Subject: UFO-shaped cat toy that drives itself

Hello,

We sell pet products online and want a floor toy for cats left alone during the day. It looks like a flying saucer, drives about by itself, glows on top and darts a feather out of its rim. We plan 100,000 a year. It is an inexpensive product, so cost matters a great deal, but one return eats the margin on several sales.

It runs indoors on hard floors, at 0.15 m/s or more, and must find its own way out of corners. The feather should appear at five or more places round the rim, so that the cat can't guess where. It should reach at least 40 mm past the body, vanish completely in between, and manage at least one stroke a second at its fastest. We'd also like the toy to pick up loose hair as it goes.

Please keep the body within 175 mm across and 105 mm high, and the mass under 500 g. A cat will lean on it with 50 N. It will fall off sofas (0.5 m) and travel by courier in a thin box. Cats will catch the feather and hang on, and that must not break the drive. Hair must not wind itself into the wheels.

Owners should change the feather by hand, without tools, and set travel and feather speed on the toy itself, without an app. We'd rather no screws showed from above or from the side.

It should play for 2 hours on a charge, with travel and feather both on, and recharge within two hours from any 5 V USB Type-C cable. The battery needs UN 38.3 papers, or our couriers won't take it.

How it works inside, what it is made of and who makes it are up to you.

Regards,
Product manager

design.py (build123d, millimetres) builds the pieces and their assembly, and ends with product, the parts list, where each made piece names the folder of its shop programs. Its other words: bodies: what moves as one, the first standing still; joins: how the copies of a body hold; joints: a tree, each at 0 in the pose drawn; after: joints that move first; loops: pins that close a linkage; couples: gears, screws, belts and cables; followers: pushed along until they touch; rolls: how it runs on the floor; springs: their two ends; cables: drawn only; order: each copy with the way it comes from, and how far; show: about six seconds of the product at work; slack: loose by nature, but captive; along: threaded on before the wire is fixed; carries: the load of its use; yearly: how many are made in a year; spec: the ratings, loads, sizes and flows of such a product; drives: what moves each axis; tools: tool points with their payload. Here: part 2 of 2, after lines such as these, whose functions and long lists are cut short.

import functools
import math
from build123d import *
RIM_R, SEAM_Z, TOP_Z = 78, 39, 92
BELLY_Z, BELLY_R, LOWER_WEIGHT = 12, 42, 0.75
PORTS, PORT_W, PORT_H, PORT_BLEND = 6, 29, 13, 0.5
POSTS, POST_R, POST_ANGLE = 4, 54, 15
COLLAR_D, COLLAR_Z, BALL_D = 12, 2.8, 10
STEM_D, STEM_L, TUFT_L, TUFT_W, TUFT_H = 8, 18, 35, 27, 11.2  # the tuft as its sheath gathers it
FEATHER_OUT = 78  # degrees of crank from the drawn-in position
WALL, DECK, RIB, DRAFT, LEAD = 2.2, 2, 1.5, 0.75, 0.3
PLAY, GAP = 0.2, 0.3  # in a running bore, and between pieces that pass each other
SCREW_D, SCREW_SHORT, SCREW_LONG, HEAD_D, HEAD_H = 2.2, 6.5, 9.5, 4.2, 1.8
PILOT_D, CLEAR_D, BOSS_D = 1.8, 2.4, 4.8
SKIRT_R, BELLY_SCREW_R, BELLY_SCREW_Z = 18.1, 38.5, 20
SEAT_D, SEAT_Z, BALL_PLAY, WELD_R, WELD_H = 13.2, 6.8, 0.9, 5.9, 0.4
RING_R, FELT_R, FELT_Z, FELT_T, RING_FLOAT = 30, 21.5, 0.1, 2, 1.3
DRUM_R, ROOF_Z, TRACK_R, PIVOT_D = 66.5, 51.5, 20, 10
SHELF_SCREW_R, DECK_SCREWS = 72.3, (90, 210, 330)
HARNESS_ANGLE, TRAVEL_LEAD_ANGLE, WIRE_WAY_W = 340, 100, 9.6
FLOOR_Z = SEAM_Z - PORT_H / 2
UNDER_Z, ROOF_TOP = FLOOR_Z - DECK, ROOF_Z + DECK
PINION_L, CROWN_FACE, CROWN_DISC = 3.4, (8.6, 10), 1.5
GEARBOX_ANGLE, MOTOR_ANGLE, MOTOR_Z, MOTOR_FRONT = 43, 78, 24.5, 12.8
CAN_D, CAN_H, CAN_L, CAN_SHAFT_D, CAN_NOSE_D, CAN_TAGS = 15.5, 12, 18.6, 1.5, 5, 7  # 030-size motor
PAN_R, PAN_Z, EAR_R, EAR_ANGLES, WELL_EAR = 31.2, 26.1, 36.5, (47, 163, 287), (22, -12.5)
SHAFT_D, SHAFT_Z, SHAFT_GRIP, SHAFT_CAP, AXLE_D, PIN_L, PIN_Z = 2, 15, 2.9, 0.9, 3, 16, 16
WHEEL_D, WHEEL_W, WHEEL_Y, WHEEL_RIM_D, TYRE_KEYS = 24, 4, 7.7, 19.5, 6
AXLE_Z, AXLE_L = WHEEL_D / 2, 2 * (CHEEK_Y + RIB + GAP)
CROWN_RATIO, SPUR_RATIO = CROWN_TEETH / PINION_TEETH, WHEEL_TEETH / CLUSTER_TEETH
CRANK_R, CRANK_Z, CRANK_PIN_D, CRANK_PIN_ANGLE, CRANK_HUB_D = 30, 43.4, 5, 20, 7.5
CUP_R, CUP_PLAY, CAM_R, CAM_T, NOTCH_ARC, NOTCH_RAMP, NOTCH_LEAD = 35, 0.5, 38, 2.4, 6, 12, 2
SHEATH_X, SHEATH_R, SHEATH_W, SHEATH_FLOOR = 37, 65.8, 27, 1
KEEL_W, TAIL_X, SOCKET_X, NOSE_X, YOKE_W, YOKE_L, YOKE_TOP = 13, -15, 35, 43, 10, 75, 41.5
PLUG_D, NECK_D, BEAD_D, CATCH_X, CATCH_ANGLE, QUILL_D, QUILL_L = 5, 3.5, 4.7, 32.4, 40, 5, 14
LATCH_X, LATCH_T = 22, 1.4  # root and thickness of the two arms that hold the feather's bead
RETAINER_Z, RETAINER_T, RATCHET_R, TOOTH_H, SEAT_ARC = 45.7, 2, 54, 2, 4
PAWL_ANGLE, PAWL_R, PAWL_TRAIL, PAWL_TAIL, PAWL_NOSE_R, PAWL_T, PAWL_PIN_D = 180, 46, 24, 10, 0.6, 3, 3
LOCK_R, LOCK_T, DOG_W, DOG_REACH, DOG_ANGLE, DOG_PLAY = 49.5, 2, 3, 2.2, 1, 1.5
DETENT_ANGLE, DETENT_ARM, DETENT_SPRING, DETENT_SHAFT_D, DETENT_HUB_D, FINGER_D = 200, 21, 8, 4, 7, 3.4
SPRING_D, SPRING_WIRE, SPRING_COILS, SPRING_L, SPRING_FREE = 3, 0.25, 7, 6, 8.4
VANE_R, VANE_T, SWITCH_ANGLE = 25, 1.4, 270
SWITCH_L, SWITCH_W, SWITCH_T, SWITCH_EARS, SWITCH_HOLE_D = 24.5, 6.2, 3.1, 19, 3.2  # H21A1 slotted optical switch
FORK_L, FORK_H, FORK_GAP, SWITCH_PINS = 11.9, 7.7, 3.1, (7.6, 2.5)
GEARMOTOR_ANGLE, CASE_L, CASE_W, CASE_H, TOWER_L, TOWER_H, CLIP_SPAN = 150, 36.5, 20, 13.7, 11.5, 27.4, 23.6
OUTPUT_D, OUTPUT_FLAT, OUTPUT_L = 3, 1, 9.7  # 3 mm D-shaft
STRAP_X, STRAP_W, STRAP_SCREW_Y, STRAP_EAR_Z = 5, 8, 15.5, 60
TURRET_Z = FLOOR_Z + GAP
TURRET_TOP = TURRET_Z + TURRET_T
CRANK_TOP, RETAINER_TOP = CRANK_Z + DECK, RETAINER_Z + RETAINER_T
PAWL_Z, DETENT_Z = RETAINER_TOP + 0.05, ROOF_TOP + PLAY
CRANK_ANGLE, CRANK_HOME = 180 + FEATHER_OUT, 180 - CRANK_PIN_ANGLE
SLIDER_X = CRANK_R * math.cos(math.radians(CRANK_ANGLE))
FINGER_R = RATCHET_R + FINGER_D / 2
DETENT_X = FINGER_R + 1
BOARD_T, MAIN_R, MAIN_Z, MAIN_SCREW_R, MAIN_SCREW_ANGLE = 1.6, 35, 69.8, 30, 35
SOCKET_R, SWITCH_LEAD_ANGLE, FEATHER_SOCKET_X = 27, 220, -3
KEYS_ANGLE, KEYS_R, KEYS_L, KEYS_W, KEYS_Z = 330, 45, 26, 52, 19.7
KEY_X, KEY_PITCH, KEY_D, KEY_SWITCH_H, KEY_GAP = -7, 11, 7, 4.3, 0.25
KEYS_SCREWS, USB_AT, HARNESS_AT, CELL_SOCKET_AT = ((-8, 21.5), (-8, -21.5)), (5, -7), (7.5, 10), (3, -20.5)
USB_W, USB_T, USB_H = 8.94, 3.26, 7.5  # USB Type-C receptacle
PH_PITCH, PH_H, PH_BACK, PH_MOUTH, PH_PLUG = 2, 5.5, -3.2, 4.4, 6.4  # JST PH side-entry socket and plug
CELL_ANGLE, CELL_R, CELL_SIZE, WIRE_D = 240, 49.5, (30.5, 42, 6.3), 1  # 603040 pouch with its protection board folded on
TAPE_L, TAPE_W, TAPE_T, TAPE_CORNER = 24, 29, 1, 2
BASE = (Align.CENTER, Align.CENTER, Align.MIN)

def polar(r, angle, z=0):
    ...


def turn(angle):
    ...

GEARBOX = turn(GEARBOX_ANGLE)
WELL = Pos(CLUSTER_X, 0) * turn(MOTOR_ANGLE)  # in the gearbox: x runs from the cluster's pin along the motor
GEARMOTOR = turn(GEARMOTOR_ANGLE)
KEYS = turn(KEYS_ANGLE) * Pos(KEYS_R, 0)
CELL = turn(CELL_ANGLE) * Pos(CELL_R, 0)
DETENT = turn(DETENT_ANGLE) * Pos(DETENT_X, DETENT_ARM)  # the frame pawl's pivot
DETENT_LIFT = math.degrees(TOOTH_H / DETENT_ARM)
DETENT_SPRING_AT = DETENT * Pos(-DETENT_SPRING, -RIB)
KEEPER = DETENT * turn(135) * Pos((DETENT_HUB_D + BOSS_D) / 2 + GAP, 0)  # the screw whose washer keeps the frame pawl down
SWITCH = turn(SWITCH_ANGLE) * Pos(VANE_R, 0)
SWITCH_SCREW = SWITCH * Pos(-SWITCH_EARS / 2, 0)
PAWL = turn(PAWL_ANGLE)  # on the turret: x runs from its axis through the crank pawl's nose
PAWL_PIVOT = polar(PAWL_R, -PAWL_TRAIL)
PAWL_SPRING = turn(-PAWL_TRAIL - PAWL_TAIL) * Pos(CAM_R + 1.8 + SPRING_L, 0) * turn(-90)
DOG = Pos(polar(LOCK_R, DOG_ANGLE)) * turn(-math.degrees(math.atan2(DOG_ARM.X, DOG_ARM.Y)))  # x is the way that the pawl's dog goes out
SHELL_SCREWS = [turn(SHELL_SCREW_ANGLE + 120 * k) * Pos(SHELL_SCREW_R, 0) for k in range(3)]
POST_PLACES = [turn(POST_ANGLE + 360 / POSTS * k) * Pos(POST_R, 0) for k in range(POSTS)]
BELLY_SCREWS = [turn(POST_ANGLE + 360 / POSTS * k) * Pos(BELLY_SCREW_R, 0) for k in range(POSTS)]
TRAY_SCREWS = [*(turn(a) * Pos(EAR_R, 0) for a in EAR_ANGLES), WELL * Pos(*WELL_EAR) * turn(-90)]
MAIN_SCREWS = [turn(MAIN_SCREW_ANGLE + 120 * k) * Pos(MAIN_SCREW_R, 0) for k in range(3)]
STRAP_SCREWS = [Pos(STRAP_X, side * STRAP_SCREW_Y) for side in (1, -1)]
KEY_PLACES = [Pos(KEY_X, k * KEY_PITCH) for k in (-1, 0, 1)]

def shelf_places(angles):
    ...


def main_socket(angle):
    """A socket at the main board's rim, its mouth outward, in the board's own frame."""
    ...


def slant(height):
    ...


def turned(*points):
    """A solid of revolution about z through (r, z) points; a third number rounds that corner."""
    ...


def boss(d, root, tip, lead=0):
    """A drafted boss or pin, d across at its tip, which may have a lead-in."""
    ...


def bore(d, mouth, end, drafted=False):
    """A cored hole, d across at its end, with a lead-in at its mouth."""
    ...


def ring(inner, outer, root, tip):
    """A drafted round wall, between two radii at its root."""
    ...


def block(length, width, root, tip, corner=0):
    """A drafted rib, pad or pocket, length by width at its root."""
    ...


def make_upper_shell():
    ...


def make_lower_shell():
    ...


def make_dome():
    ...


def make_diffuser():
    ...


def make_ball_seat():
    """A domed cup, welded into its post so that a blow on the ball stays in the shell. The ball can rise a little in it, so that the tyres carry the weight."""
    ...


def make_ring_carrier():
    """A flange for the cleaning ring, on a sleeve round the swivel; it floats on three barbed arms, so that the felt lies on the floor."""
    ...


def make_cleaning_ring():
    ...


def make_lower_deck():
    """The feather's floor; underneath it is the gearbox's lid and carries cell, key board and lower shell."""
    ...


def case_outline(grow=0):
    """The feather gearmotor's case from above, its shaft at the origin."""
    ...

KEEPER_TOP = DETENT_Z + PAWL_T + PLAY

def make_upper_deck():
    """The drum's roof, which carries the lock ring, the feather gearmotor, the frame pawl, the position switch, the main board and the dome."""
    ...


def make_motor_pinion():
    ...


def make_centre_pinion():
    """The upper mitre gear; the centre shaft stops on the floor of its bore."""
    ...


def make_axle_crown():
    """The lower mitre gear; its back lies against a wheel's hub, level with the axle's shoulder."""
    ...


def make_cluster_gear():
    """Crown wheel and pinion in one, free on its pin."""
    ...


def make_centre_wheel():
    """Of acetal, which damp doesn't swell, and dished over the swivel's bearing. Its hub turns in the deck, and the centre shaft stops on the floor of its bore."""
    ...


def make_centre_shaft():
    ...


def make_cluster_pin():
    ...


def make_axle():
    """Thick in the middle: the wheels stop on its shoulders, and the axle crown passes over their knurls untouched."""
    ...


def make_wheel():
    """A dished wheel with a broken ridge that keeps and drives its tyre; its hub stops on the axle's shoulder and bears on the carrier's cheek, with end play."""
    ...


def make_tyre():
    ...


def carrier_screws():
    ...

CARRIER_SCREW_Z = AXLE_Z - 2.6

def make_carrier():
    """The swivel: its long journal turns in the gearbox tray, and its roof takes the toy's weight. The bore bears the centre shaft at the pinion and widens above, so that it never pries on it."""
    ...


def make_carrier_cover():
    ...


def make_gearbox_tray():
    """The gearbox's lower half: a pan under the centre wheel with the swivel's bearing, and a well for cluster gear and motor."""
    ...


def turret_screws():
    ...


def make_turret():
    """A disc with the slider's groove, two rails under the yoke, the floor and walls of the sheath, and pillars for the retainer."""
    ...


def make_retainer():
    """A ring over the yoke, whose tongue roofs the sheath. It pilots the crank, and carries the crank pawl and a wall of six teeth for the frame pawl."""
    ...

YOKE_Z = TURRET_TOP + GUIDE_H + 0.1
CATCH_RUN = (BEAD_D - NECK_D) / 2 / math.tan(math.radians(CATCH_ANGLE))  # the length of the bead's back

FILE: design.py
def make_slider():
    """A keel with a slotted yoke across it. A closed socket in its nose bears the feather; behind that, two arms spring open for the bead on its stem."""
    keel_z, keel_end, inside = TURRET_TOP + 0.05, SOCKET_X + 2.5, KEEL_W - 3
    barb, flank = NECK_D / 2 + 0.05, BEAD_D / 2 + 0.15
    with BuildSketch(Plane.XY.offset(SEAM_Z)) as latches:
        Polygon((LATCH_X - 1, flank), (CATCH_X - CATCH_RUN - 0.15, flank), (CATCH_X, barb), (CATCH_X + 0.6, barb), (SOCKET_X - 1, flank), (SOCKET_X - 1, flank + LATCH_T), (LATCH_X - 1, flank + LATCH_T), align=None)
        mirror(about=Plane.XZ)
    with BuildPart() as slider:
        for tip in (keel_z, YOKE_TOP):
            with Locations(((TAIL_X + keel_end) / 2, 0)):
                add(block(keel_end - TAIL_X, KEEL_W, SEAM_Z, tip, corner=1))
        for tip in (YOKE_Z, YOKE_TOP):
            add(block(YOKE_W, YOKE_L, SEAM_Z, tip, corner=2))
        with BuildSketch(Plane.YZ.offset(SOCKET_X - 1)):
            with Locations((0, SEAM_Z)):
                Circle(STEM_D / 2)
        extrude(amount=NOSE_X - SOCKET_X + 1)
        with BuildSketch(Plane.XY.offset(YOKE_Z)):
            SlotCenterToCenter(2 * CRANK_R + 4, CRANK_PIN_D + GAP, rotation=90)
        extrude(amount=YOKE_TOP - YOKE_Z, mode=Mode.SUBTRACT)
        for start, end in ((TAIL_X + 2, -YOKE_W / 2), (YOKE_W / 2, LATCH_X - 2)):
            with Locations(((start + end) / 2, 0)):
                add(block(end - start, inside - 0.6, YOKE_TOP, YOKE_Z, corner=0.8), mode=Mode.SUBTRACT)
        for mouth in (SEAM_Z + 5, SEAM_Z - 5):
            with Locations(((LATCH_X + SOCKET_X) / 2, 0)):
                add(block(SOCKET_X - LATCH_X + 2 * slant(5), inside + 2 * slant(5), mouth, SEAM_Z, corner=0.5), mode=Mode.SUBTRACT)
        for tip in (keel_z + 0.5, YOKE_TOP):
            extrude(latches.sketch, amount=abs(tip - SEAM_Z), dir=(0, 0, math.copysign(1, tip - SEAM_Z)), taper=DRAFT)
        add(socket_bore(), mode=Mode.SUBTRACT)
    return slider.part


def socket_bore():
    return Pos(0, 0, SEAM_Z) * Rot(0, 90, 0) * bore(PLUG_D + 0.1, NOSE_X, SOCKET_X - 0.2, drafted=True)


def quill_bore():
    """The bore for the quills, which runs on as a core through the plug."""
    floor = STEM_L - QUILL_L - 2.2
    with BuildPart() as core:
        add(bore(QUILL_D + 0.05, STEM_L, floor, drafted=True))
        add(boss(2.4, floor, SOCKET_X - NOSE_X + 0.5))
    return Rot(0, 90, 0) * core.part


def make_feather_stem():
    """A tube for the quills; it runs along x from its shoulder, with a beaded plug behind it."""
    catch, neck = CATCH_X - NOSE_X, SOCKET_X - NOSE_X
    bead = catch - CATCH_RUN
    with BuildPart() as stem:
        with BuildSketch() as section:
            Polygon((STEM_L, 0), (STEM_L, STEM_D / 2), (0, STEM_D / 2), (0, PLUG_D / 2), (neck, PLUG_D / 2), (neck - 0.9, NECK_D / 2), (catch, NECK_D / 2), (bead, BEAD_D / 2), (bead - 0.4, BEAD_D / 2),
                    (bead - 3, NECK_D / 2 - 0.35), (bead - 3, 0), align=None)
            fillet([section.vertices().sort_by_distance(corner)[0] for corner in ((STEM_L, STEM_D / 2, 0), (0, PLUG_D / 2, 0))], 0.5)
        revolve(axis=Axis.X)
        add(quill_bore(), mode=Mode.SUBTRACT)
    return stem.part


def make_crank():
    """A cup with the crank pin under it. Its wall is piloted in the retainer and its flange rides on it, so the D-shaft only turns it.

    The flange is the crank pawl's cam, with one notch where the feather is drawn in: a square face for reverse, a ramp for forward.
    Inside stand six vanes for the position switch, with an edge at each dead centre; one is slit, to mark the turn.
    """
    hub_top, cam_top, vane_top = ROOF_TOP - 0.6, PAWL_Z + CAM_T, ROOF_Z - 0.6
    face, vane_arc = PAWL_ANGLE - CRANK_HOME + NOTCH_LEAD, 180 / PORTS
    first_vane = SWITCH_ANGLE - CRANK_HOME + vane_arc / 2
    with BuildPart() as vanes:
        with PolarLocations(VANE_R, PORTS, first_vane):
            add(block(6, 2 * VANE_R * math.sin(math.radians(vane_arc / 2)), CRANK_TOP, vane_top))
        add(ring(VANE_R - VANE_T / 2, VANE_R + VANE_T / 2, CRANK_TOP, vane_top), mode=Mode.INTERSECT)
        with Locations(turn(first_vane) * Pos(VANE_R, 0)):
            add(block(6, 2.5, vane_top, CRANK_TOP), mode=Mode.SUBTRACT)
    with BuildPart() as crank:
        add(turned((0, CRANK_Z), (CUP_R - 2, CRANK_Z), (CUP_R - 0.1, RETAINER_Z), (CUP_R - 0.05, PAWL_Z), (CAM_R - 0.4, PAWL_Z), (CAM_R, PAWL_Z + 0.4), (CAM_R, cam_top),
                   (CUP_R - 1.7, cam_top), (CUP_R - 1.8, CRANK_TOP + 1), (CUP_R - 2.6, CRANK_TOP), (0, CRANK_TOP)))
        with BuildSketch(Plane.XY.offset(PAWL_Z)):
            ramp_top = face - NOTCH_ARC - NOTCH_RAMP
            Polygon(polar(CAM_R + 2, face), polar(CUP_R, face), polar(CUP_R, face - NOTCH_ARC), polar(CAM_R, ramp_top), polar(CAM_R + 2, ramp_top), align=None)
        extrude(amount=CAM_T, dir=(0, 0, 1), mode=Mode.SUBTRACT)
        with BuildSketch(Plane.XY.offset(CRANK_Z)):
            with PolarLocations(14.5, 4, CRANK_PIN_ANGLE + 45):
                Circle(7)
        extrude(amount=DECK, mode=Mode.SUBTRACT)
        add(vanes.part)
        add(boss(CRANK_HUB_D - 0.2, CRANK_TOP, hub_top, lead=LEAD))
        with BuildSketch(Plane.XY.offset(CRANK_Z)):
            add(d_section(0.1))
        extrude(amount=hub_top - CRANK_Z, mode=Mode.SUBTRACT)
        for z, grow in ((hub_top - 1, 0.1), (hub_top, 1.3)):  # a lead-in for round and flat alike
            with BuildSketch(Plane.XY.offset(z)):
                add(d_section(grow))
        loft(ruled=True, mode=Mode.SUBTRACT)
        with Locations(turn(CRANK_PIN_ANGLE) * Pos(CRANK_R, 0)):
            add(boss(CRANK_PIN_D - 0.1, CRANK_Z, YOKE_Z + 0.4, lead=0.5))
            add(boss(2, CRANK_TOP, YOKE_Z + 2), mode=Mode.SUBTRACT)
    return crank.part


def d_section(grow=0):
    with BuildSketch() as section:
        Circle((OUTPUT_D + grow) / 2)
        with Locations((OUTPUT_FLAT + grow / 2, 0)):
            Rectangle(OUTPUT_D, OUTPUT_D, align=(Align.MIN, Align.CENTER), mode=Mode.SUBTRACT)
    return section.sketch


def spring_tab():
    """A tongue at mid height on a pawl's side, which grips in its spring's end."""
    with BuildPart() as tab:
        with Locations((0, -0.8, PAWL_T / 2)):
            Box(1.75, 2.8, 1.75)
    return tab.part


def make_crank_pawl():
    """Pawl and lock in one, about the turret's axis. Either its nose is in the crank's notch, and crank and turret are coupled with the feather drawn in,
    or the crank's flange holds its dog in the lock ring, and the turret can't turn either way.
    """
    hub_r, hub_top = PAWL_PIN_D / 2 + 1.3, ROOF_Z - 0.4 - PAWL_Z
    with BuildSketch() as dog:
        with Locations(DOG):
            Rectangle(4 * DOG_REACH, DOG_W)
        Circle(LOCK_R + DOG_REACH, mode=Mode.INTERSECT)
        fillet(dog.vertices().sort_by(Axis.X)[-2:], 0.6)
    with BuildPart() as pawl:
        with BuildSketch():
            nose = Vector(CAM_R + PAWL_NOSE_R, 0)
            Polygon(nose + Vector(0, PAWL_NOSE_R - 0.05), nose - Vector(0.3, 0.4), nose + Vector(3, -4), polar(PAWL_R - 2, -PAWL_TRAIL), polar(PAWL_R + 2, -PAWL_TRAIL),
                    polar(LOCK_R - 0.8, -PAWL_TRAIL / 2), polar(LOCK_R - 0.8, DOG_ANGLE), nose + Vector(4, -0.2), align=None)
            with Locations(nose):
                Circle(PAWL_NOSE_R)
            with Locations(PAWL_PIVOT):
                Circle(hub_r)
            with Locations(PAWL_SPRING * Pos(-2.8, 0.9)):
                SlotCenterToCenter(8, 1.8)
            add(dog.sketch)
        extrude(amount=PAWL_T)
        with Locations(PAWL_SPRING):
            add(spring_tab())
        with Locations(PAWL_PIVOT):
            add(boss(2 * hub_r - 0.2, PAWL_T, hub_top))
            add(bore(PAWL_PIN_D + 0.15, 0, hub_top), mode=Mode.SUBTRACT)
    return pawl.part


def make_frame_pawl():
    """A bell crank on the upper deck, with its finger and its own shaft reaching down side by side. It lets the turret step on, and stops it at a port on the way back."""
    finger, finger_end = Vector(FINGER_R - DETENT_X, -DETENT_ARM), RETAINER_TOP + 0.5 - DETENT_Z
    with BuildPart() as pawl:
        with BuildSketch():
            Circle(DETENT_HUB_D / 2)
            with Locations(finger / 2):
                SlotCenterToCenter(finger.length, FINGER_D + 1.4, rotation=math.degrees(math.atan2(finger.Y, finger.X)))
            with Locations((-DETENT_SPRING / 2, 0)):
                SlotCenterToCenter(DETENT_SPRING + 3, 2 * RIB)
        extrude(amount=PAWL_T)
        add(boss(DETENT_SHAFT_D, 0, ROOF_Z - PAWL_T - DETENT_Z, lead=LEAD))
        add(boss(1.5, PAWL_T, -3), mode=Mode.SUBTRACT)
        with Locations(finger):
            add(boss(FINGER_D - 0.1, 0, finger_end, lead=0.5))
            with Locations((0, -FINGER_D / 4)):
                add(block(FINGER_D - 0.6, FINGER_D / 2 + 0.15, 0, finger_end + 0.5))  # the flat that a tooth bears on
        with Locations((-DETENT_SPRING, -RIB)):
            add(spring_tab())
    return pawl.part


def make_pawl_spring():
    with BuildPart() as spring:
        with BuildSketch():
            Circle(SPRING_D / 2)
            Circle(SPRING_D / 2 - SPRING_WIRE, mode=Mode.SUBTRACT)
        extrude(amount=SPRING_L)
    return spring.part


def strap_bow(grow):
    """The bow of the gearmotor's strap: its inside, or its outside a wall further."""
    with BuildPart() as bow:
        with Locations((STRAP_X, 0)):
            add(block(STRAP_W + 4, CASE_W + 0.6 + 2 * grow, STRAP_EAR_Z, ROOF_TOP + CASE_H + grow))
    return bow.part


def make_motor_strap():
    with BuildPart() as strap:
        add(strap_bow(1.8))
        with Locations((STRAP_X, 0, STRAP_EAR_Z)):
            Box(STRAP_W + 4, 2 * STRAP_SCREW_Y + 8, 1.8, align=BASE)
        with Locations((STRAP_X, 0)):
            add(block(STRAP_W, 2 * STRAP_SCREW_Y + 7, STRAP_EAR_Z, MAIN_Z, corner=3), mode=Mode.INTERSECT)
        add(strap_bow(0), mode=Mode.SUBTRACT)
        with Locations(*STRAP_SCREWS), Locations((0, 0, STRAP_EAR_Z)):
            Cylinder(CLEAR_D / 2, 1.8, align=BASE, mode=Mode.SUBTRACT)
    return strap.part


# ---- Electrics
def main_board_notch():
    """Start and width of the notch that the gearmotor's tower stands in."""
    return CASE_L - CASE_W / 2 - TOWER_L - 1, CLIP_SPAN + 1.4


def make_main_board():
    start, width = main_board_notch()
    with BuildPart() as board:
        with BuildSketch():
            Circle(MAIN_R)
            with Locations((start, 0)):
                RectangleRounded(MAIN_R, width, 1, align=(Align.MIN, Align.CENTER), mode=Mode.SUBTRACT)
            with Locations(*MAIN_SCREWS):
                Circle(CLEAR_D / 2, mode=Mode.SUBTRACT)
        extrude(amount=BOARD_T)
    return board.part


KEYS_CORNER = 3


def make_key_board():
    with BuildPart() as board:
        with BuildSketch():
            RectangleRounded(KEYS_L, KEYS_W, KEYS_CORNER)
            with Locations(*KEYS_SCREWS):
                Circle(CLEAR_D / 2, mode=Mode.SUBTRACT)
        extrude(amount=BOARD_T)
    return board.part


def make_keypad():
    """Three keys on a thin web; studs between them stand against the key board and keep the web on the shell."""
    web_z, web = BELLY_Z + WALL, 0.8
    with BuildPart() as pad:
        with BuildSketch(Plane.XY.offset(web_z)):
            with Locations((KEY_X, 0)):
                RectangleRounded(KEY_D + 3.6, 3 * KEY_PITCH + 1, 3)
        extrude(amount=web)
        with Locations(*KEY_PLACES):
            add(turned((0, BELLY_Z - 0.8), (KEY_D / 2 - 0.1, BELLY_Z - 0.8, 0.8), (KEY_D / 2, web_z), (0, web_z)))
            add(boss(3.5, web_z, KEYS_Z - KEY_SWITCH_H - KEY_GAP))
        with Locations((KEY_X, 0)), GridLocations(KEY_D, KEY_PITCH, 2, 2):
            add(boss(2.6, web_z + web, KEYS_Z))
    return pad.part


def make_cell_tape():
    with BuildPart() as tape:
        with BuildSketch():
            RectangleRounded(TAPE_L, TAPE_W, TAPE_CORNER)
        extrude(amount=TAPE_T)
    return tape.part


# ---- Bought parts
def make_screw(length):
    """Pan-head thread-forming screw."""
    with BuildPart() as screw:
        add(turned((0, -length), (0.2, -length), (SCREW_D / 2, 1.76 - length), (SCREW_D / 2, 0), (HEAD_D / 2, 0), (HEAD_D / 2, 1.06), (1.4, HEAD_H), (0, HEAD_H)))
        with BuildSketch(Plane.XY.offset(HEAD_H)):
            Rectangle(2.2, 0.5)
            Rectangle(0.5, 2.2)
        extrude(amount=-1, mode=Mode.SUBTRACT)
    return screw.part


def make_washer(inner, outer, thickness):
    with BuildPart() as washer:
        Cylinder(outer / 2, thickness, align=BASE)
        Hole(inner / 2)
    return washer.part


def make_ball():
    with BuildPart() as ball:
        Sphere(BALL_D / 2)
    return ball.part


def make_travel_motor():
    """The can lies along x from its front face, with two tags on its end cap."""
    with BuildPart() as motor:
        with BuildSketch(Plane.YZ):
            Circle(CAN_D / 2)
            Rectangle(CAN_D, CAN_H, mode=Mode.INTERSECT)
        extrude(amount=CAN_L)
        with BuildSketch(Plane.YZ):
            Circle(CAN_NOSE_D / 2)
        extrude(amount=-1.2)
        Cylinder(CAN_SHAFT_D / 2 + 0.03, 10, rotation=(0, 90, 0), mode=Mode.SUBTRACT)
        with Locations((CAN_L, 0)), GridLocations(0, CAN_TAGS, 1, 2):
            Box(3, 1.5, 0.4, align=(Align.MIN, Align.CENTER, Align.CENTER))
    return motor.part


def make_travel_motor_shaft():
    with BuildPart() as rotor:
        Cylinder(CAN_SHAFT_D / 2, 10, rotation=(0, 90, 0))
        chamfer(rotor.edges().filter_by(GeomType.CIRCLE), 0.15)
    return rotor.part


TOWER_X = CASE_L - CASE_W / 2 - TOWER_L / 2


def make_gearmotor():
    """Gear case on z = 0, shaft downward, and the motor in a clipped tower on its far end."""
    with BuildPart() as motor:
        extrude(case_outline(), CASE_H)
        with Locations((TOWER_X, 0, CASE_H)):
            Box(TOWER_L, CASE_W, TOWER_H - CASE_H, align=BASE)
            Box(TOWER_L - 1.5, CASE_W + 4.8, 3.4, align=(Align.CENTER, Align.CENTER, Align.MAX))
            Box(TOWER_L - 4, CLIP_SPAN, TOWER_H - CASE_H, align=BASE)
        with Locations((TOWER_X, 0, TOWER_H)), GridLocations(0, CAN_TAGS, 1, 2):
            Box(2, 0.4, 3, align=BASE)
        Cylinder(OUTPUT_D / 2 + 0.05, 8, align=BASE, mode=Mode.SUBTRACT)
    return motor.part


def make_gearmotor_shaft():
    with BuildPart() as output:
        extrude(d_section(), -OUTPUT_L)
        chamfer(output.edges().group_by(Axis.Z)[0], 0.2)
        Cylinder(OUTPUT_D / 2, 7.9, align=BASE)
    return output.part


def make_switch():
    """Slotted optical switch: its ears lie on z = 0, its fork hangs below and its four pins stand above."""
    with BuildPart() as switch:
        with BuildSketch():
            SlotOverall(SWITCH_L, SWITCH_W)
            with GridLocations(SWITCH_EARS, 0, 2, 1):
                Circle(SWITCH_HOLE_D / 2, mode=Mode.SUBTRACT)
        extrude(amount=SWITCH_T)
        with BuildSketch():
            Rectangle(FORK_L, SWITCH_W)
            Rectangle(FORK_GAP, SWITCH_W, mode=Mode.SUBTRACT)
        extrude(amount=-FORK_H)
        with Locations((0, 0, SWITCH_T)), GridLocations(*SWITCH_PINS, 2, 2):
            Box(0.5, 0.5, 3, align=BASE)
    return switch.part


def make_key_switch():
    with BuildPart() as switch:
        Box(6, 6, KEY_SWITCH_H - 0.8, align=BASE)
        Cylinder(1.75, KEY_SWITCH_H, align=BASE)
    return switch.part


def make_usb_socket():
    with BuildPart() as socket:
        with BuildSketch():
            SlotOverall(USB_W, USB_T, rotation=90)
        extrude(amount=USB_H)
        with BuildSketch(Plane.XY.offset(USB_H)):
            SlotOverall(8.34, 2.56, rotation=90)
            Rectangle(0.7, 6.69, mode=Mode.SUBTRACT)
        extrude(amount=-6.2, mode=Mode.SUBTRACT)
    return socket.part


def make_socket(ways):
    """JST PH side-entry socket, its mouth toward +x, with a slot for the plug's key."""
    with BuildPart() as socket:
        with Locations((PH_BACK, 0)):
            Box(PH_MOUTH - PH_BACK, PH_PITCH * (ways + 2), PH_H, align=(Align.MIN, Align.CENTER, Align.MIN))
        add(make_plug(ways, 0.05), mode=Mode.SUBTRACT)
    return socket.part


def make_plug(ways, grow=0):
    with BuildPart() as plug:
        with Locations((PH_PLUG, 0, PH_H / 2)):
            Box(6.85, PH_PITCH * ways + 1.8 + 2 * grow, 3.6 + 2 * grow, align=(Align.MAX, Align.CENTER, Align.CENTER))
            Box(6.85, 1.6 + 2 * grow, PH_H / 2 + grow, align=(Align.MAX, Align.CENTER, Align.MIN))
    return plug.part


def make_cell():
    with BuildPart() as cell:
        Box(*CELL_SIZE, align=BASE)
        fillet(cell.edges().filter_by(Axis.Y), 1.5)
    return cell.part


def make_tuft():
    """Downy plumes that fan out along z from a bundle of quills, in three rows, each a solid"""
    with BuildPart() as tuft:
        with Locations((0, 0, -QUILL_L)):
            Cylinder(QUILL_D / 2, QUILL_L + 2, align=BASE)
        for row, count, fan, length in ((0, 7, 1, TUFT_L - 0.5), (1, 6, 0.82, TUFT_L - 1.5), (-1, 6, 0.82, TUFT_L - 1.5)):
            plume = turned((0, 0), (0.6, 0), (2.8, 0.76 * length, 15), (0.3, length), (0, length))
            for k in range(count):
                side = fan * (2 * k / (count - 1) - 1)
                root, tip = Vector(1.1 * row, 1.3 * side, 0.5), Vector(row * (TUFT_H / 2 - 2) - SHEATH_FLOOR * 0.7, side * (TUFT_W / 2 - 1.2), TUFT_L - 2)
                with Locations(Plane(origin=root, z_dir=tip - root).location):
                    add(plume)
    return tuft.part


# ---- Places of the copies
DOWN, ALONG_X, ALONG_Y = Rot(180, 0, 0), Rot(0, 90, 0), Rot(-90, 0, 0)
CRANK = turn(CRANK_ANGLE - CRANK_PIN_ANGLE)
MOTOR = GEARBOX * WELL * Pos(MOTOR_FRONT, 0, MOTOR_Z)
STEM = Pos(SLIDER_X + NOSE_X, 0, SEAM_Z)
WHEELS = [Pos(0, side * WHEEL_Y, AXLE_Z) * Rot(-90 * side, 0, 0) for side in (1, -1)]
SPRINGS = [PAWL * PAWL_SPRING * Pos(0, 0, PAWL_Z + PAWL_T / 2) * Rot(90, 0, 0), DETENT_SPRING_AT * Pos(0, 0, DETENT_Z + PAWL_T / 2) * Rot(90, 0, 0)]
KEYS_TOP, KEYS_UNDER = KEYS * Pos(0, 0, KEYS_Z + BOARD_T), KEYS * Pos(0, 0, KEYS_Z)
MAIN_UNDER = GEARMOTOR * Pos(0, 0, MAIN_Z)
SOCKETS_7 = [KEYS_TOP * Pos(*HARNESS_AT), MAIN_UNDER * main_socket(HARNESS_ANGLE) * DOWN]
SOCKETS_2 = [MAIN_UNDER * main_socket(TRAVEL_LEAD_ANGLE) * DOWN, MAIN_UNDER * Pos(FEATHER_SOCKET_X, 0, BOARD_T)]
SOCKET_4 = MAIN_UNDER * main_socket(SWITCH_LEAD_ANGLE) * DOWN
SOCKET_3 = KEYS_TOP * Pos(*CELL_SOCKET_AT) * turn(-90)

if __name__ == "__main__":
    short_screw, long_screw, ball, ball_seat = make_screw(SCREW_SHORT), make_screw(SCREW_LONG), make_ball(), make_ball_seat()
    wheel, tyre, spring, key_switch = make_wheel(), make_tyre(), make_pawl_spring(), make_key_switch()
    socket_2, plug_2, socket_7, plug_7 = make_socket(2), make_plug(2), make_socket(7), make_plug(7)
    assembly = Compound(children=[
        Location() * make_lower_deck(),  # Lower deck-1
        Location() * make_upper_deck(),  # Upper deck-1
        Location() * make_lower_shell(),  # Lower shell-1
        Location() * make_upper_shell(),  # Upper shell-1
        Location() * make_dome(),  # Dome-1
        Location() * make_diffuser(),  # Diffuser-1
        *[place * Pos(0, 0, BALL_D / 2) * ball for place in POST_PLACES],  # Caster ball
        *[place * Pos(0, 0, WELD_H) * ball_seat for place in POST_PLACES],  # Ball seat
        Location() * make_ring_carrier(),  # Ring carrier-1
        Pos(0, 0, FELT_Z) * make_cleaning_ring(),  # Cleaning ring-1
        GEARBOX * make_gearbox_tray(),  # Gearbox tray-1
        MOTOR * make_travel_motor(),  # Travel motor-1
        MOTOR * make_travel_motor_shaft(),  # Travel motor shaft-1
        MOTOR * Pos(-PINION_L - 1.8, 0) * ALONG_X * make_motor_pinion(),  # Motor pinion-1
        GEARBOX * WELL * make_cluster_gear(),  # Cluster gear-1
        GEARBOX * WELL * Pos(0, 0, PIN_Z) * make_cluster_pin(),  # Cluster pin-1
        GEARBOX * make_centre_wheel(),  # Centre wheel-1
        Pos(0, 0, SHAFT_Z) * make_centre_shaft(),  # Centre shaft-1
        Pos(0, 0, AXLE_Z) * make_centre_pinion(),  # Centre pinion-1
        Location() * make_carrier(),  # Carrier-1
        Location() * make_carrier_cover(),  # Carrier cover-1
        Pos(0, -AXLE_L / 2, AXLE_Z) * ALONG_Y * make_axle(),  # Axle-1
        WHEELS[1] * Pos(0, 0, -WHEEL_Y) * make_axle_crown(),  # Axle crown-1
        *[place * wheel for place in WHEELS],  # Wheel
        *[place * tyre for place in WHEELS],  # Tyre
        Location() * make_turret(),  # Turret-1
        Location() * make_retainer(),  # Retainer-1
        Pos(SLIDER_X, 0) * make_slider(),  # Slider-1
        STEM * make_feather_stem(),  # Feather stem-1
        STEM * Pos(STEM_L, 0) * ALONG_X * make_tuft(),  # Feather tuft-1
        CRANK * make_crank(),  # Crank-1
        PAWL * Pos(0, 0, PAWL_Z) * make_crank_pawl(),  # Crank pawl-1
        DETENT * Pos(0, 0, DETENT_Z) * make_frame_pawl(),  # Frame pawl-1
        *[place * spring for place in SPRINGS],  # Pawl spring
        KEEPER * Pos(0, 0, KEEPER_TOP) * make_washer(3.2, 7, 0.5),  # Pawl washer-1
        SWITCH * Pos(0, 0, ROOF_TOP) * make_switch(),  # Position switch-1
        GEARMOTOR * Pos(0, 0, ROOF_TOP) * make_gearmotor(),  # Feather gearmotor-1
        CRANK * Pos(0, 0, ROOF_TOP) * make_gearmotor_shaft(),  # Gearmotor shaft-1
        GEARMOTOR * make_motor_strap(),  # Motor strap-1
        MAIN_UNDER * make_main_board(),  # Main board-1
        KEYS_UNDER * make_key_board(),  # Key board-1
        KEYS * make_keypad(),  # Keypad-1
        *[KEYS_UNDER * place * DOWN * key_switch for place in KEY_PLACES],  # Key switch
        KEYS_UNDER * Pos(*USB_AT) * DOWN * make_usb_socket(),  # USB socket-1
        *[place * socket_7 for place in SOCKETS_7],  # Harness socket
        *[place * plug_7 for place in SOCKETS_7],  # Harness plug
        *[place * socket_2 for place in SOCKETS_2],  # Lead socket
        *[place * plug_2 for place in SOCKETS_2],  # Lead plug
        SOCKET_4 * make_socket(4),  # Switch socket-1
        SOCKET_4 * make_plug(4),  # Switch plug-1
        SOCKET_3 * make_socket(3),  # Cell socket-1
        SOCKET_3 * make_plug(3),  # Cell plug-1
        CELL * Pos(0, 0, UNDER_Z - TAPE_T) * make_cell_tape(),  # Cell tape-1
        CELL * Pos(0, 0, UNDER_Z - TAPE_T - CELL_SIZE[2]) * make_cell(),  # Cell-1
        *[place * Pos(0, 0, CARRIER_SCREW_Z) * DOWN * short_screw for place in carrier_screws()],  # Carrier screw
        *[GEARBOX * place * Pos(0, 0, PAN_Z - RIB) * DOWN * short_screw for place in TRAY_SCREWS],  # Tray screw
        *[KEYS_UNDER * Pos(*at) * DOWN * short_screw for at in KEYS_SCREWS],  # Key board screw
        *[place * Pos(0, 0, RETAINER_TOP) * short_screw for place in turret_screws()],  # Retainer screw
        KEEPER * Pos(0, 0, KEEPER_TOP + 0.5) * short_screw,  # Pawl screw-1
        SWITCH_SCREW * Pos(0, 0, ROOF_TOP + SWITCH_T) * long_screw,  # Switch screw-1
        *[GEARMOTOR * place * Pos(0, 0, STRAP_EAR_Z + 1.8) * short_screw for place in STRAP_SCREWS],  # Strap screw
        *[MAIN_UNDER * place * Pos(0, 0, BOARD_T) * short_screw for place in MAIN_SCREWS],  # Main board screw

        *[place * Pos(0, 0, SEAM_Z - DECK) * DOWN * short_screw for place in shelf_places(DECK_SCREWS)],  # Deck screw
        *[place * Pos(0, 0, ROOF_Z) * DOWN * short_screw for place in SHELL_SCREWS],  # Shell screw
        *[place * Pos(0, 0, BELLY_SCREW_Z) * DOWN * long_screw for place in BELLY_SCREWS],  # Belly screw
    ])


# ---- The product
def at(place, x=0, y=0, z=0):
    return (place * Pos(x, y, z)).position


def way(place, x=0, y=0, z=0):
    return at(place, x, y, z) - at(place)


def copies(name, count):
    return [f"{name}-{k + 1}" for k in range(count)]


def wire(colour, *corners):
    """A lead on the frame along straight runs, its corners rounded."""
    runs = [(b - a).normalized() for a, b in zip(corners, corners[1:])]
    through = [["frame", corners[0], runs[0]]]
    for corner, before, after in zip(corners[1:], runs, runs[1:]):
        back = 3.3 * WIRE_D * math.tan(math.radians(before.get_angle(after)) / 2)
        through += [["frame", corner - before * back, before], ["frame", corner + after * back, after]]
    return {"d": WIRE_D, "finish": f"{colour} plastic", "through": through + [["frame", corners[-1], runs[-1]]]}


def pole(socket, k, out=0):
    """Where the lead of a plug's k-th pole from the middle leaves it, or a point so far in front."""
    return at(socket, PH_PLUG + out, k * PH_PITCH, PH_H / 2)


def riser(angle, k, socket):
    """Up between drum and shell, inward over the roof, and up into a plug under the main board."""
    plane, side, roof = turn(angle), 1.3 * k, ROOF_TOP + 0.9
    front = pole(socket, -k, 3.8)
    return [at(plane, DRUM_R + 4, side, UNDER_Z - 1), at(plane, DRUM_R + 4, side, ROOF_Z - 1.5), at(plane, DRUM_R - 0.2, side, roof), Vector(front.X, front.Y, roof), front, pole(socket, -k)]


def switch_lead(colour, k, fork, row):
    """From a pin of the position switch, low over the roof and up into its plug."""
    front, z = pole(SOCKET_4, -k, 3.8), ROOF_TOP + SWITCH_T + 1.5
    x, y = fork * (SWITCH_PINS[0] / 2 + 0.6 * row), row * SWITCH_PINS[1] / 2
    return wire(colour, at(SWITCH, x, y, z), at(SWITCH, x, -7, z), Vector(front.X, front.Y, z), front, pole(SOCKET_4, -k))


def travel_lead(colour, k):
    return wire(colour, at(MOTOR, CAN_L + 3, k * CAN_TAGS), at(MOTOR, CAN_L + 9 - 4 * k, k * CAN_TAGS), at(turn(TRAVEL_LEAD_ANGLE), DRUM_R - 2 - 2 * k, -4, MOTOR_Z), *riser(TRAVEL_LEAD_ANGLE, k, SOCKETS_2[0]))


def feather_lead(colour, k):
    tag_z = ROOF_TOP + TOWER_H + 1.5
    return wire(colour, pole(SOCKETS_2[1], k), pole(SOCKETS_2[1], k, 5), at(GEARMOTOR, 11, k * CAN_TAGS, tag_z), at(GEARMOTOR, TOWER_X - 1, k * CAN_TAGS, tag_z))


def cell_lead(colour, k):
    z = UNDER_Z - TAPE_T - CELL_SIZE[2] / 2
    return wire(colour, at(CELL, 3 + 2 * k, CELL_SIZE[1] / 2, z), at(CELL, 3 + 2 * k, CELL_SIZE[1] / 2 + 9, z), polar(POST_R + 8 + 2 * k, (CELL_ANGLE + KEYS_ANGLE) / 2, z - 1), pole(SOCKET_3, k, 5), pole(SOCKET_3, k))


def made(name, material, finish):
    return {name: {"folder": name.lower().replace(" ", "_"), "material": material, "finish": finish}}


def bought(name, what, finish, material, grams, **more):
    return {name: {"bought": what, "finish": finish, "material": material, "grams": grams, **more}}


def travel(wheels, heading):
    """The bump-and-go unit with its wheels and its carrier turned so many degrees."""
    return {"centre shaft": wheels + heading, "swivel": -wheels}


def put(names, side=None, far=30):
    return {"put": [names] if isinstance(names, str) else names, **({"from": side, "travel": far} if side is not None else {})}


WHITE, ACETAL, NYLON = "#eef0f4 plastic", "#f1efe6 plastic", "#e9dfc4 plastic"
UP, UNDER = [0, 0, 1], [0, 0, -1]
TRAVEL_MOTOR = "FF-030 brushed DC motor 3.7 V 0.5 W 9000 rpm with knurled shaft and suppression capacitor"
FEATHER_MOTOR = "120:1 plastic gear motor 3.7 V 0.6 W with slip clutch set to 60 mN m, suppression capacitor and 3 mm D-shaft"
SHORT_SCREWS = {"Carrier screw": 2, "Tray screw": 4, "Key board screw": 2, "Retainer screw": 2, "Pawl screw": 1, "Strap screw": 2, "Main board screw": 3, "Deck screw": 3, "Shell screw": 3}
LONG_SCREWS = {"Switch screw": 1, "Belly screw": POSTS}
screws = lambda name: copies(name, {**SHORT_SCREWS, **LONG_SCREWS}[name])
MOTOR_RPM, FEATHER_RPM = 9000, 100  # at 3.7 V

product = {
    "name": "UFO cat toy",
    "yearly": 100000,
    "pieces": {
        **made("Upper shell", "ABS", WHITE), **made("Lower shell", "ABS", WHITE),
        **made("Dome", "PC", "#8f5c9c translucent plastic"), **made("Diffuser", "PS", "#f0e2f2 translucent plastic"),
        **made("Lower deck", "ABS", WHITE), **made("Upper deck", "ABS", WHITE),
        **made("Ball seat", "ABS", WHITE), **made("Ring carrier", "ABS", WHITE), **made("Cleaning ring", "felt", "light grey felt"),
        **made("Gearbox tray", "ABS", WHITE), **made("Carrier", "acetal (POM)", ACETAL), **made("Carrier cover", "acetal (POM)", ACETAL),
        **made("Motor pinion", "acetal (POM)", ACETAL), **made("Cluster gear", "PA6", NYLON), **made("Centre wheel", "acetal (POM)", ACETAL),
        **made("Centre pinion", "PA6", NYLON), **made("Axle crown", "acetal (POM)", ACETAL),
        **made("Centre shaft", "cold-heading steel C10C", "nickel"), **made("Axle", "cold-heading steel C10C", "nickel"), **made("Cluster pin", "cold-heading steel C10C", "nickel"),
        **made("Wheel", "ABS", WHITE), **made("Tyre", "TPE", "dark grey rubber"),
        **made("Turret", "ABS", WHITE), **made("Retainer", "ABS", WHITE), **made("Slider", "acetal (POM)", ACETAL),
        **made("Crank", "acetal (POM)", "black plastic"),  # black, so that its vanes stop the switch's beam
        **made("Crank pawl", "PA6", NYLON), **made("Frame pawl", "acetal (POM)", ACETAL), **made("Pawl spring", "stainless steel 304", "stainless steel"),
        **made("Feather stem", "ABS", WHITE), **made("Motor strap", "ABS", WHITE),
        **made("Main board", "FR4", "green"), **made("Key board", "FR4", "green"),
        **made("Keypad", "silicone", "light grey rubber"), **made("Cell tape", "foam", "black foam"),
        "Caster ball": {"bought": f"BALL {BALL_D}"},
        "Pawl washer": {"bought": "ISO7089 M3"},
        **{name: {"bought": f"TAPPING {SCREW_D}x{SCREW_SHORT}"} for name in SHORT_SCREWS},
        **{name: {"bought": f"TAPPING {SCREW_D}x{SCREW_LONG}"} for name in LONG_SCREWS},
        **bought("Feather tuft", "dyed turkey marabou feather tuft, 35 mm", "#b9cdea feather", "feather", 0.4),
        **bought("Travel motor", TRAVEL_MOTOR, "zinc steel", "steel", 10.9), **bought("Travel motor shaft", TRAVEL_MOTOR, "steel", "steel", 0.14),
        **bought("Feather gearmotor", FEATHER_MOTOR, "black plastic", "ABS", 18.5), **bought("Gearmotor shaft", FEATHER_MOTOR, "steel", "steel", 1),
        **bought("Position switch", "slotted optical switch H21A1, 3 mm gap, infrared emitter 1.2 V 10 mA and phototransistor", "black plastic", "PC", 0.9),
        **bought("Key switch", "tactile switch 6 x 6 x 4.3, 12 V 50 mA", "black plastic", "PA6", 0.25),
        **bought("USB socket", "USB Type-C receptacle, upright, 5 V 3 A", "stainless steel", "stainless steel 304", 0.7),
        **bought("Harness socket", "JST PH socket, 7 poles, 2 A", NYLON, "PA6", 0.7), **bought("Harness plug", "JST PH plug, 7 poles, 2 A", WHITE, "PA6", 0.4),
        **bought("Lead socket", "JST PH socket, 2 poles, 2 A", NYLON, "PA6", 0.3), **bought("Lead plug", "JST PH plug, 2 poles, 2 A", WHITE, "PA6", 0.15),
        **bought("Switch socket", "JST PH socket, 4 poles, 2 A", NYLON, "PA6", 0.45), **bought("Switch plug", "JST PH plug, 4 poles, 2 A", WHITE, "PA6", 0.25),
        **bought("Cell socket", "JST PH socket, 3 poles, 2 A", NYLON, "PA6", 0.4), **bought("Cell plug", "JST PH plug, 3 poles, 2 A", WHITE, "PA6", 0.2),
        **bought("Cell", "lithium polymer cell 603040, 3.7 V 700 mAh, with protection circuit and NTC thermistor", "aluminium", "aluminium", 14),
    },
    "bodies": {
        "frame": ["Lower deck-1"],
        "carrier": ["Carrier-1", "Carrier cover-1", *screws("Carrier screw")],
        "wheelset": ["Axle-1", "Axle crown-1", *copies("Wheel", 2), *copies("Tyre", 2)],
        "centre shaft": ["Centre shaft-1", "Centre pinion-1", "Centre wheel-1"],
        "cluster": ["Cluster gear-1"],
        "travel rotor": ["Travel motor shaft-1", "Motor pinion-1"],
        "turret": ["Turret-1", "Retainer-1", *screws("Retainer screw"), "Pawl spring-1"],
        "slider": ["Slider-1", "Feather stem-1", "Feather tuft-1"],
        "crank": ["Crank-1", "Gearmotor shaft-1"],
        "crank pawl": ["Crank pawl-1"],
        "frame pawl": ["Frame pawl-1"],
        **{f"ball {k + 1}": [f"Caster ball-{k + 1}"] for k in range(POSTS)},
    },
    "joins": [
        ["Motor pinion-1", "Travel motor shaft-1", "press"], ["Cluster pin-1", "Gearbox tray-1", "press"],
        ["Centre wheel-1", "Centre shaft-1", "press"], ["Centre pinion-1", "Centre shaft-1", "press"], ["Axle crown-1", "Axle-1", "press"],
        *([f"Wheel-{k}", "Axle-1", "press"] for k in (1, 2)), *([f"Tyre-{k}", f"Wheel-{k}", "snap"] for k in (1, 2)),  # the tyres are stretched over the ridge
        *([seat, "Lower shell-1", "weld"] for seat in copies("Ball seat", POSTS)),  # ultrasonic; each seat is drawn standing on its energy director, which melts and lets it down on the ledge
        ["Feather stem-1", "Slider-1", "snap"],  # a detent that goes in with about 9 N and lets go at about 17 N, to change the feather
        ["Feather tuft-1", "Feather stem-1", "glue"],
        ["Ring carrier-1", "Lower shell-1", "snap"],  # it hangs on its barbs and rides up as the toy settles on its tyres
        ["Cleaning ring-1", "Ring carrier-1", "glue"], ["Cell tape-1", "Lower deck-1", "glue"], ["Cell-1", "Cell tape-1", "glue"],  # self-adhesive, and peel off
        *([part, "Key board-1", "solder"] for part in (*copies("Key switch", 3), "USB socket-1", "Harness socket-1", "Cell socket-1")),
        *([part, "Main board-1", "solder"] for part in ("Harness socket-2", *copies("Lead socket", 2), "Switch socket-1")),
        # The plugs hold by their contacts and a detent, and pull out by hand
        *([f"{kind} plug-{k}", f"{kind} socket-{k}", "press"] for kind, count in (("Harness", 2), ("Lead", 2), ("Switch", 1), ("Cell", 1)) for k in range(1, count + 1)),
    ],
    # All gears, journals, tracks, cams and pawls are greased with silicone grease as they are put in; the balls, the sheath and the vanes stay dry.
    "joints": [
        # Bump-and-go: while the carrier keeps its heading, the centre shaft turns the wheels; when they stall, it takes the carrier round.
        {"name": "centre shaft", "type": "hinge", "on": "frame", "moves": "centre shaft", "at": [0, 0, FLOOR_Z], "axis": UP},
        {"name": "swivel", "type": "hinge", "on": "centre shaft", "moves": "carrier", "at": [0, 0, PAN_Z - RIB], "axis": UP},
        {"name": "wheels", "type": "hinge", "on": "carrier", "moves": "wheelset", "at": [0, 0, AXLE_Z], "axis": [0, 1, 0]},
        {"name": "cluster", "type": "hinge", "on": "frame", "moves": "cluster", "at": at(GEARBOX * WELL, z=MOTOR_Z), "axis": UP},
        {"name": "travel rotor", "type": "hinge", "on": "frame", "moves": "travel rotor", "at": at(MOTOR), "axis": way(MOTOR, x=1)},
        # The crank pawl's dog locks the turret unless the feather is within 1 mm of drawn in. The gearmotor stands on the frame, so its shaft turns by crank less turret
        {"name": "turret", "type": "hinge", "on": "frame", "moves": "turret", "at": [0, 0, TURRET_Z + 1], "axis": UNDER, "after": {"crank": 360 - FEATHER_OUT}},
        {"name": "crank", "type": "hinge", "on": "turret", "moves": "crank", "at": [0, 0, ROOF_Z], "axis": UP},
        {"name": "feather", "type": "slide", "on": "turret", "moves": "slider", "at": [SLIDER_X, 0, SEAM_Z], "axis": [1, 0, 0], "range": [-CRANK_R - SLIDER_X, CRANK_R - SLIDER_X]},
        {"name": "crank pawl", "type": "hinge", "on": "turret", "moves": "crank pawl", "at": at(PAWL * Pos(PAWL_PIVOT), z=PAWL_Z + 1), "axis": UP, "range": [-1, 11]},
        {"name": "frame pawl", "type": "hinge", "on": "frame", "moves": "frame pawl", "at": at(DETENT, z=DETENT_Z + 1), "axis": UP, "range": [-1, DETENT_LIFT + 1]},
        # Each ball can also rise and fall in its post
        *({"name": f"caster {k + 1}", "type": "ball", "on": "frame", "moves": f"ball {k + 1}", "at": at(place, z=BALL_D / 2), "axis": UP, "slack": True} for k, place in enumerate(POST_PLACES)),
    ],
    "loops": [{"type": "slot", "between": ["slider", "crank"], "at": polar(CRANK_R, CRANK_ANGLE, SEAM_Z), "axis": UP, "along": [0, 1, 0]}],
    "couples": [
        {"follows": "wheels", "drive": "swivel", "ratio": -1, "between": ["Axle crown-1", "Centre pinion-1"]},
        {"follows": "cluster", "drive": "centre shaft", "ratio": -SPUR_RATIO, "between": ["Cluster gear-1", "Centre wheel-1"]},
        {"follows": "travel rotor", "drive": "cluster", "ratio": CROWN_RATIO, "between": ["Motor pinion-1", "Cluster gear-1"]},
    ],
    "followers": [
        {"joint": "crank pawl", "between": ["Crank pawl-1", "Crank-1"], "toward": 1},
        {"joint": "frame pawl", "between": ["Frame pawl-1", "Retainer-1"], "toward": -1},
    ],
    "springs": [
        {"copy": "Pawl spring-1", "from": ["crank pawl", at(SPRINGS[0])], "to": ["turret", at(SPRINGS[0], z=SPRING_L)]},
        {"copy": "Pawl spring-2", "from": ["frame pawl", at(SPRINGS[1])], "to": ["frame", at(SPRINGS[1], z=SPRING_L)]},
    ],
    "rolls": {"along": [1, 0, 0], "wheels": [["wheels", "Tyre-1"], ["wheels", "Tyre-2"]], "driven_by": "wheels"},
    # Each motor works two axes but is listed once: wheels and swivel through the centre shaft (48:1); the crank forward and the turret in reverse
    # To change port, the crank runs back until its pawl has carried the turret half a step past it. Going forward, it drags the turret onto the frame pawl,
    #   and only there can the dog enter the lock ring and let the feather out: neither speed nor overrun matters.
    # The position switch counts the crank's vanes. The controller stops on their edges with the feather hidden or out, and parks it at the outer dead centre
    #   for changing, where a push on the stem can't turn the crank. If the edges stop coming, the feather is held, and the motor is cut.
    "drives": [
        {"joint": "centre shaft", "by": ["Travel motor-1", "Travel motor shaft-1"], "rated": 0.018, "peak": 0.06, "speed": 6 * MOTOR_RPM / CROWN_RATIO / SPUR_RATIO},
        {"joint": "crank", "by": ["Feather gearmotor-1", "Gearmotor shaft-1"], "rated": 0.025, "peak": 0.06, "speed": 6 * FEATHER_RPM},
    ],
    "tools": [{"on": "Feather stem-1", "at": at(STEM, x=STEM_L + TUFT_L), "payload_kg": 0.002}],
    # Rails: USB 5 V, 0.5 A, from the socket to the TP4056 charger on the key board; cell 3.7 V, 1.5 A at most, through its own
    #   protection and the three-pole cell lead (plus, thermistor, minus) to the key board, and through the harness to the main board.
    # Harness: plus, minus, three keys, "charging" and "USB present", from the key board to the controller.
    # Travel motor, 0.13 A running and 0.55 A stalled: MOSFET and freewheel diode on the main board, by the travel lead. The controller starts it softly,
    #   reads its current at a shunt and cuts it after 0.5 s over 0.4 A; a resettable fuse in its lead backs that up.
    # Feather gearmotor, 0.12 A running and 0.7 A stalled: H-bridge of four MOSFETs on the main board, by the feather lead.
    # Position switch: its emitter on a MOSFET, 10 mA, by the four-core switch lead.
    #   Its pins go round the H21A1: red on 1 (anode), black on 2 (cathode), white on 3 (collector), green on 4 (emitter).
    # Vibration switch, light sensor and lamps are on the main board; each colour of each lamp has an output of its own.
    # The power key stops both motors; the only brake is the shorted H-bridge, and no lead crosses a joint.
    "cables": [
        *(wire(colour, pole(SOCKETS_7[0], k), pole(SOCKETS_7[0], k, 6 - 0.45 * k), *riser(HARNESS_ANGLE, k, SOCKETS_7[1]))
          for k, colour in enumerate(("red", "black", "white", "yellow", "blue", "green", "orange"), -3)),
        travel_lead("red", -0.5), travel_lead("black", 0.5),
        feather_lead("red", -0.5), feather_lead("black", 0.5),
        switch_lead("red", -1.5, 1, 1), switch_lead("black", -0.5, 1, -1), switch_lead("white", 0.5, -1, -1), switch_lead("green", 1.5, -1, 1),
        cell_lead("red", -1), cell_lead("white", 0), cell_lead("black", 1),
    ],
    "order": [
        *({"group": f"wheel {k}", "steps": [put(f"Wheel-{k}"), put(f"Tyre-{k}", way(WHEELS[k - 1], z=1), 10)]} for k in (1, 2)),
        {"group": "wheelset", "steps": [put("Axle-1"), put("Axle crown-1", [0, -1, 0], 20), put("@wheel 1", [0, 1, 0], 10), put("@wheel 2", [0, -1, 0], 10)]},
        {"group": "centre shaft", "steps": [put("Centre shaft-1"), put("Centre pinion-1", UNDER, 8)]},
        {"group": "swivel", "steps": [put("Carrier-1"), put("@centre shaft", UNDER)]},
        {"group": "travel motor", "steps": [put(["Travel motor-1", "Travel motor shaft-1"]), put("Motor pinion-1", way(MOTOR, x=-1), 8)]},
        # The centre wheel is pressed on while the carrier is open, with an anvil under the pinion's nose.
        {"group": "gearbox", "steps": [put("Gearbox tray-1"), put("Cluster pin-1", UP), put("Cluster gear-1", UP), put("@travel motor", UP), put("@swivel", UNDER), put("Centre wheel-1", UP),
                                       put("@wheelset", UNDER), put("Carrier cover-1", UNDER), put(screws("Carrier screw"), UNDER)]},
        {"group": "key board", "steps": [put("Key board-1"), put([*copies("Key switch", 3), "USB socket-1"], UNDER, 10), put(["Harness socket-1", "Cell socket-1"], UP, 10)]},
        {"group": "main board", "steps": [put("Main board-1"), put(["Harness socket-2", "Lead socket-1", "Switch socket-1"], UNDER, 10), put("Lead socket-2", UP, 10)]},
        {"group": "crank pawl", "steps": [put("Crank pawl-1"), put("Pawl spring-1", way(SPRINGS[0], z=1), 6)]},
        {"group": "frame pawl", "steps": [put("Frame pawl-1"), put("Pawl spring-2", way(SPRINGS[1], z=1), 6)]},
        {"group": "feather", "steps": [put("Feather stem-1"), put("Feather tuft-1", [1, 0, 0], 20)]},
        {"group": "slider", "steps": [put("Slider-1"), put("@feather", [1, 0, 0], 20)]},
        # The crank pawl goes on swung inward, with its spring slack; the crank's tapered wall and the chamfer under its flange push it back.
        {"group": "turret", "steps": [put("Turret-1"), put("@slider", UP), put("Retainer-1", UP), put(screws("Retainer screw"), UP), put("@crank pawl", UP), put("Crank-1", UP)]},
        {"group": "lower shell", "steps": [put("Lower shell-1"), put(copies("Caster ball", POSTS), UP, 45), put(copies("Ball seat", POSTS), UP, 45), put("Keypad-1", UP, 40)]},
        put("Lower deck-1"), put("@gearbox", UNDER), put(screws("Tray screw"), UNDER),
        put("@turret", UP), put("Upper deck-1", UP), put(screws("Deck screw"), UNDER),
        put("@frame pawl", UP), put("Pawl washer-1", UP), put("Pawl screw-1", UP), put("Position switch-1", UP), put("Switch screw-1", UP),
        put(["Feather gearmotor-1", "Gearmotor shaft-1"], UP), put("Motor strap-1", UP), put(screws("Strap screw"), UP),
        put("@main board", UP), put(screws("Main board screw"), UP),
        *(put(f"Lead plug-{k + 1}", way(socket, x=1), 6) for k, socket in enumerate(SOCKETS_2)),
        put("Switch plug-1", way(SOCKET_4, x=1), 6), put("Harness plug-2", way(SOCKETS_7[1], x=1), 6),
        put("Diffuser-1", UP, 40), put("Dome-1", UP, 40), put("Upper shell-1", UP, 60), put(screws("Shell screw"), UNDER, 45),
        put("Cell tape-1", UNDER), put("Cell-1", UNDER), put("@key board", UNDER), put(screws("Key board screw"), UNDER),
        put("Harness plug-1", way(SOCKETS_7[0], x=1), 6), put("Cell plug-1", way(SOCKET_3, x=1), 6),
        put("@lower shell", UNDER, 45), put(screws("Belly screw"), UNDER),
        put("Ring carrier-1", UNDER), put("Cleaning ring-1", UNDER, 10),
    ],
    "show": [
        {"light": True, "seconds": 0.3},
        {"move": {**travel(540, 0), "crank": 360 - FEATHER_OUT}, "seconds": 1.4},
        {"move": {**travel(540, 180), "turret": 60}, "seconds": 0.6},
        {"move": {**travel(540, 360), "crank": 720 - FEATHER_OUT}, "seconds": 1.2},
        {"move": {**travel(900, 360), "turret": 180}, "seconds": 0.8},
        {"move": {**travel(1260, 360), "crank": 1260 - FEATHER_OUT}, "seconds": 1.7},
    ],
    "carries": [{"on": ["Upper shell-1"], "newtons": 50}],
    "spec": {"size": [None, 2 * RIM_R, TOP_Z], "grams": 417, "volts": 3.7, "watts": 0.9, "run_hours": 2,
             "work": [{"drive": "crank", "by": "motor", "out": "feather", "travel": 2 * CRANK_R, "newtons": 0.3, "rated": 25}]},
}
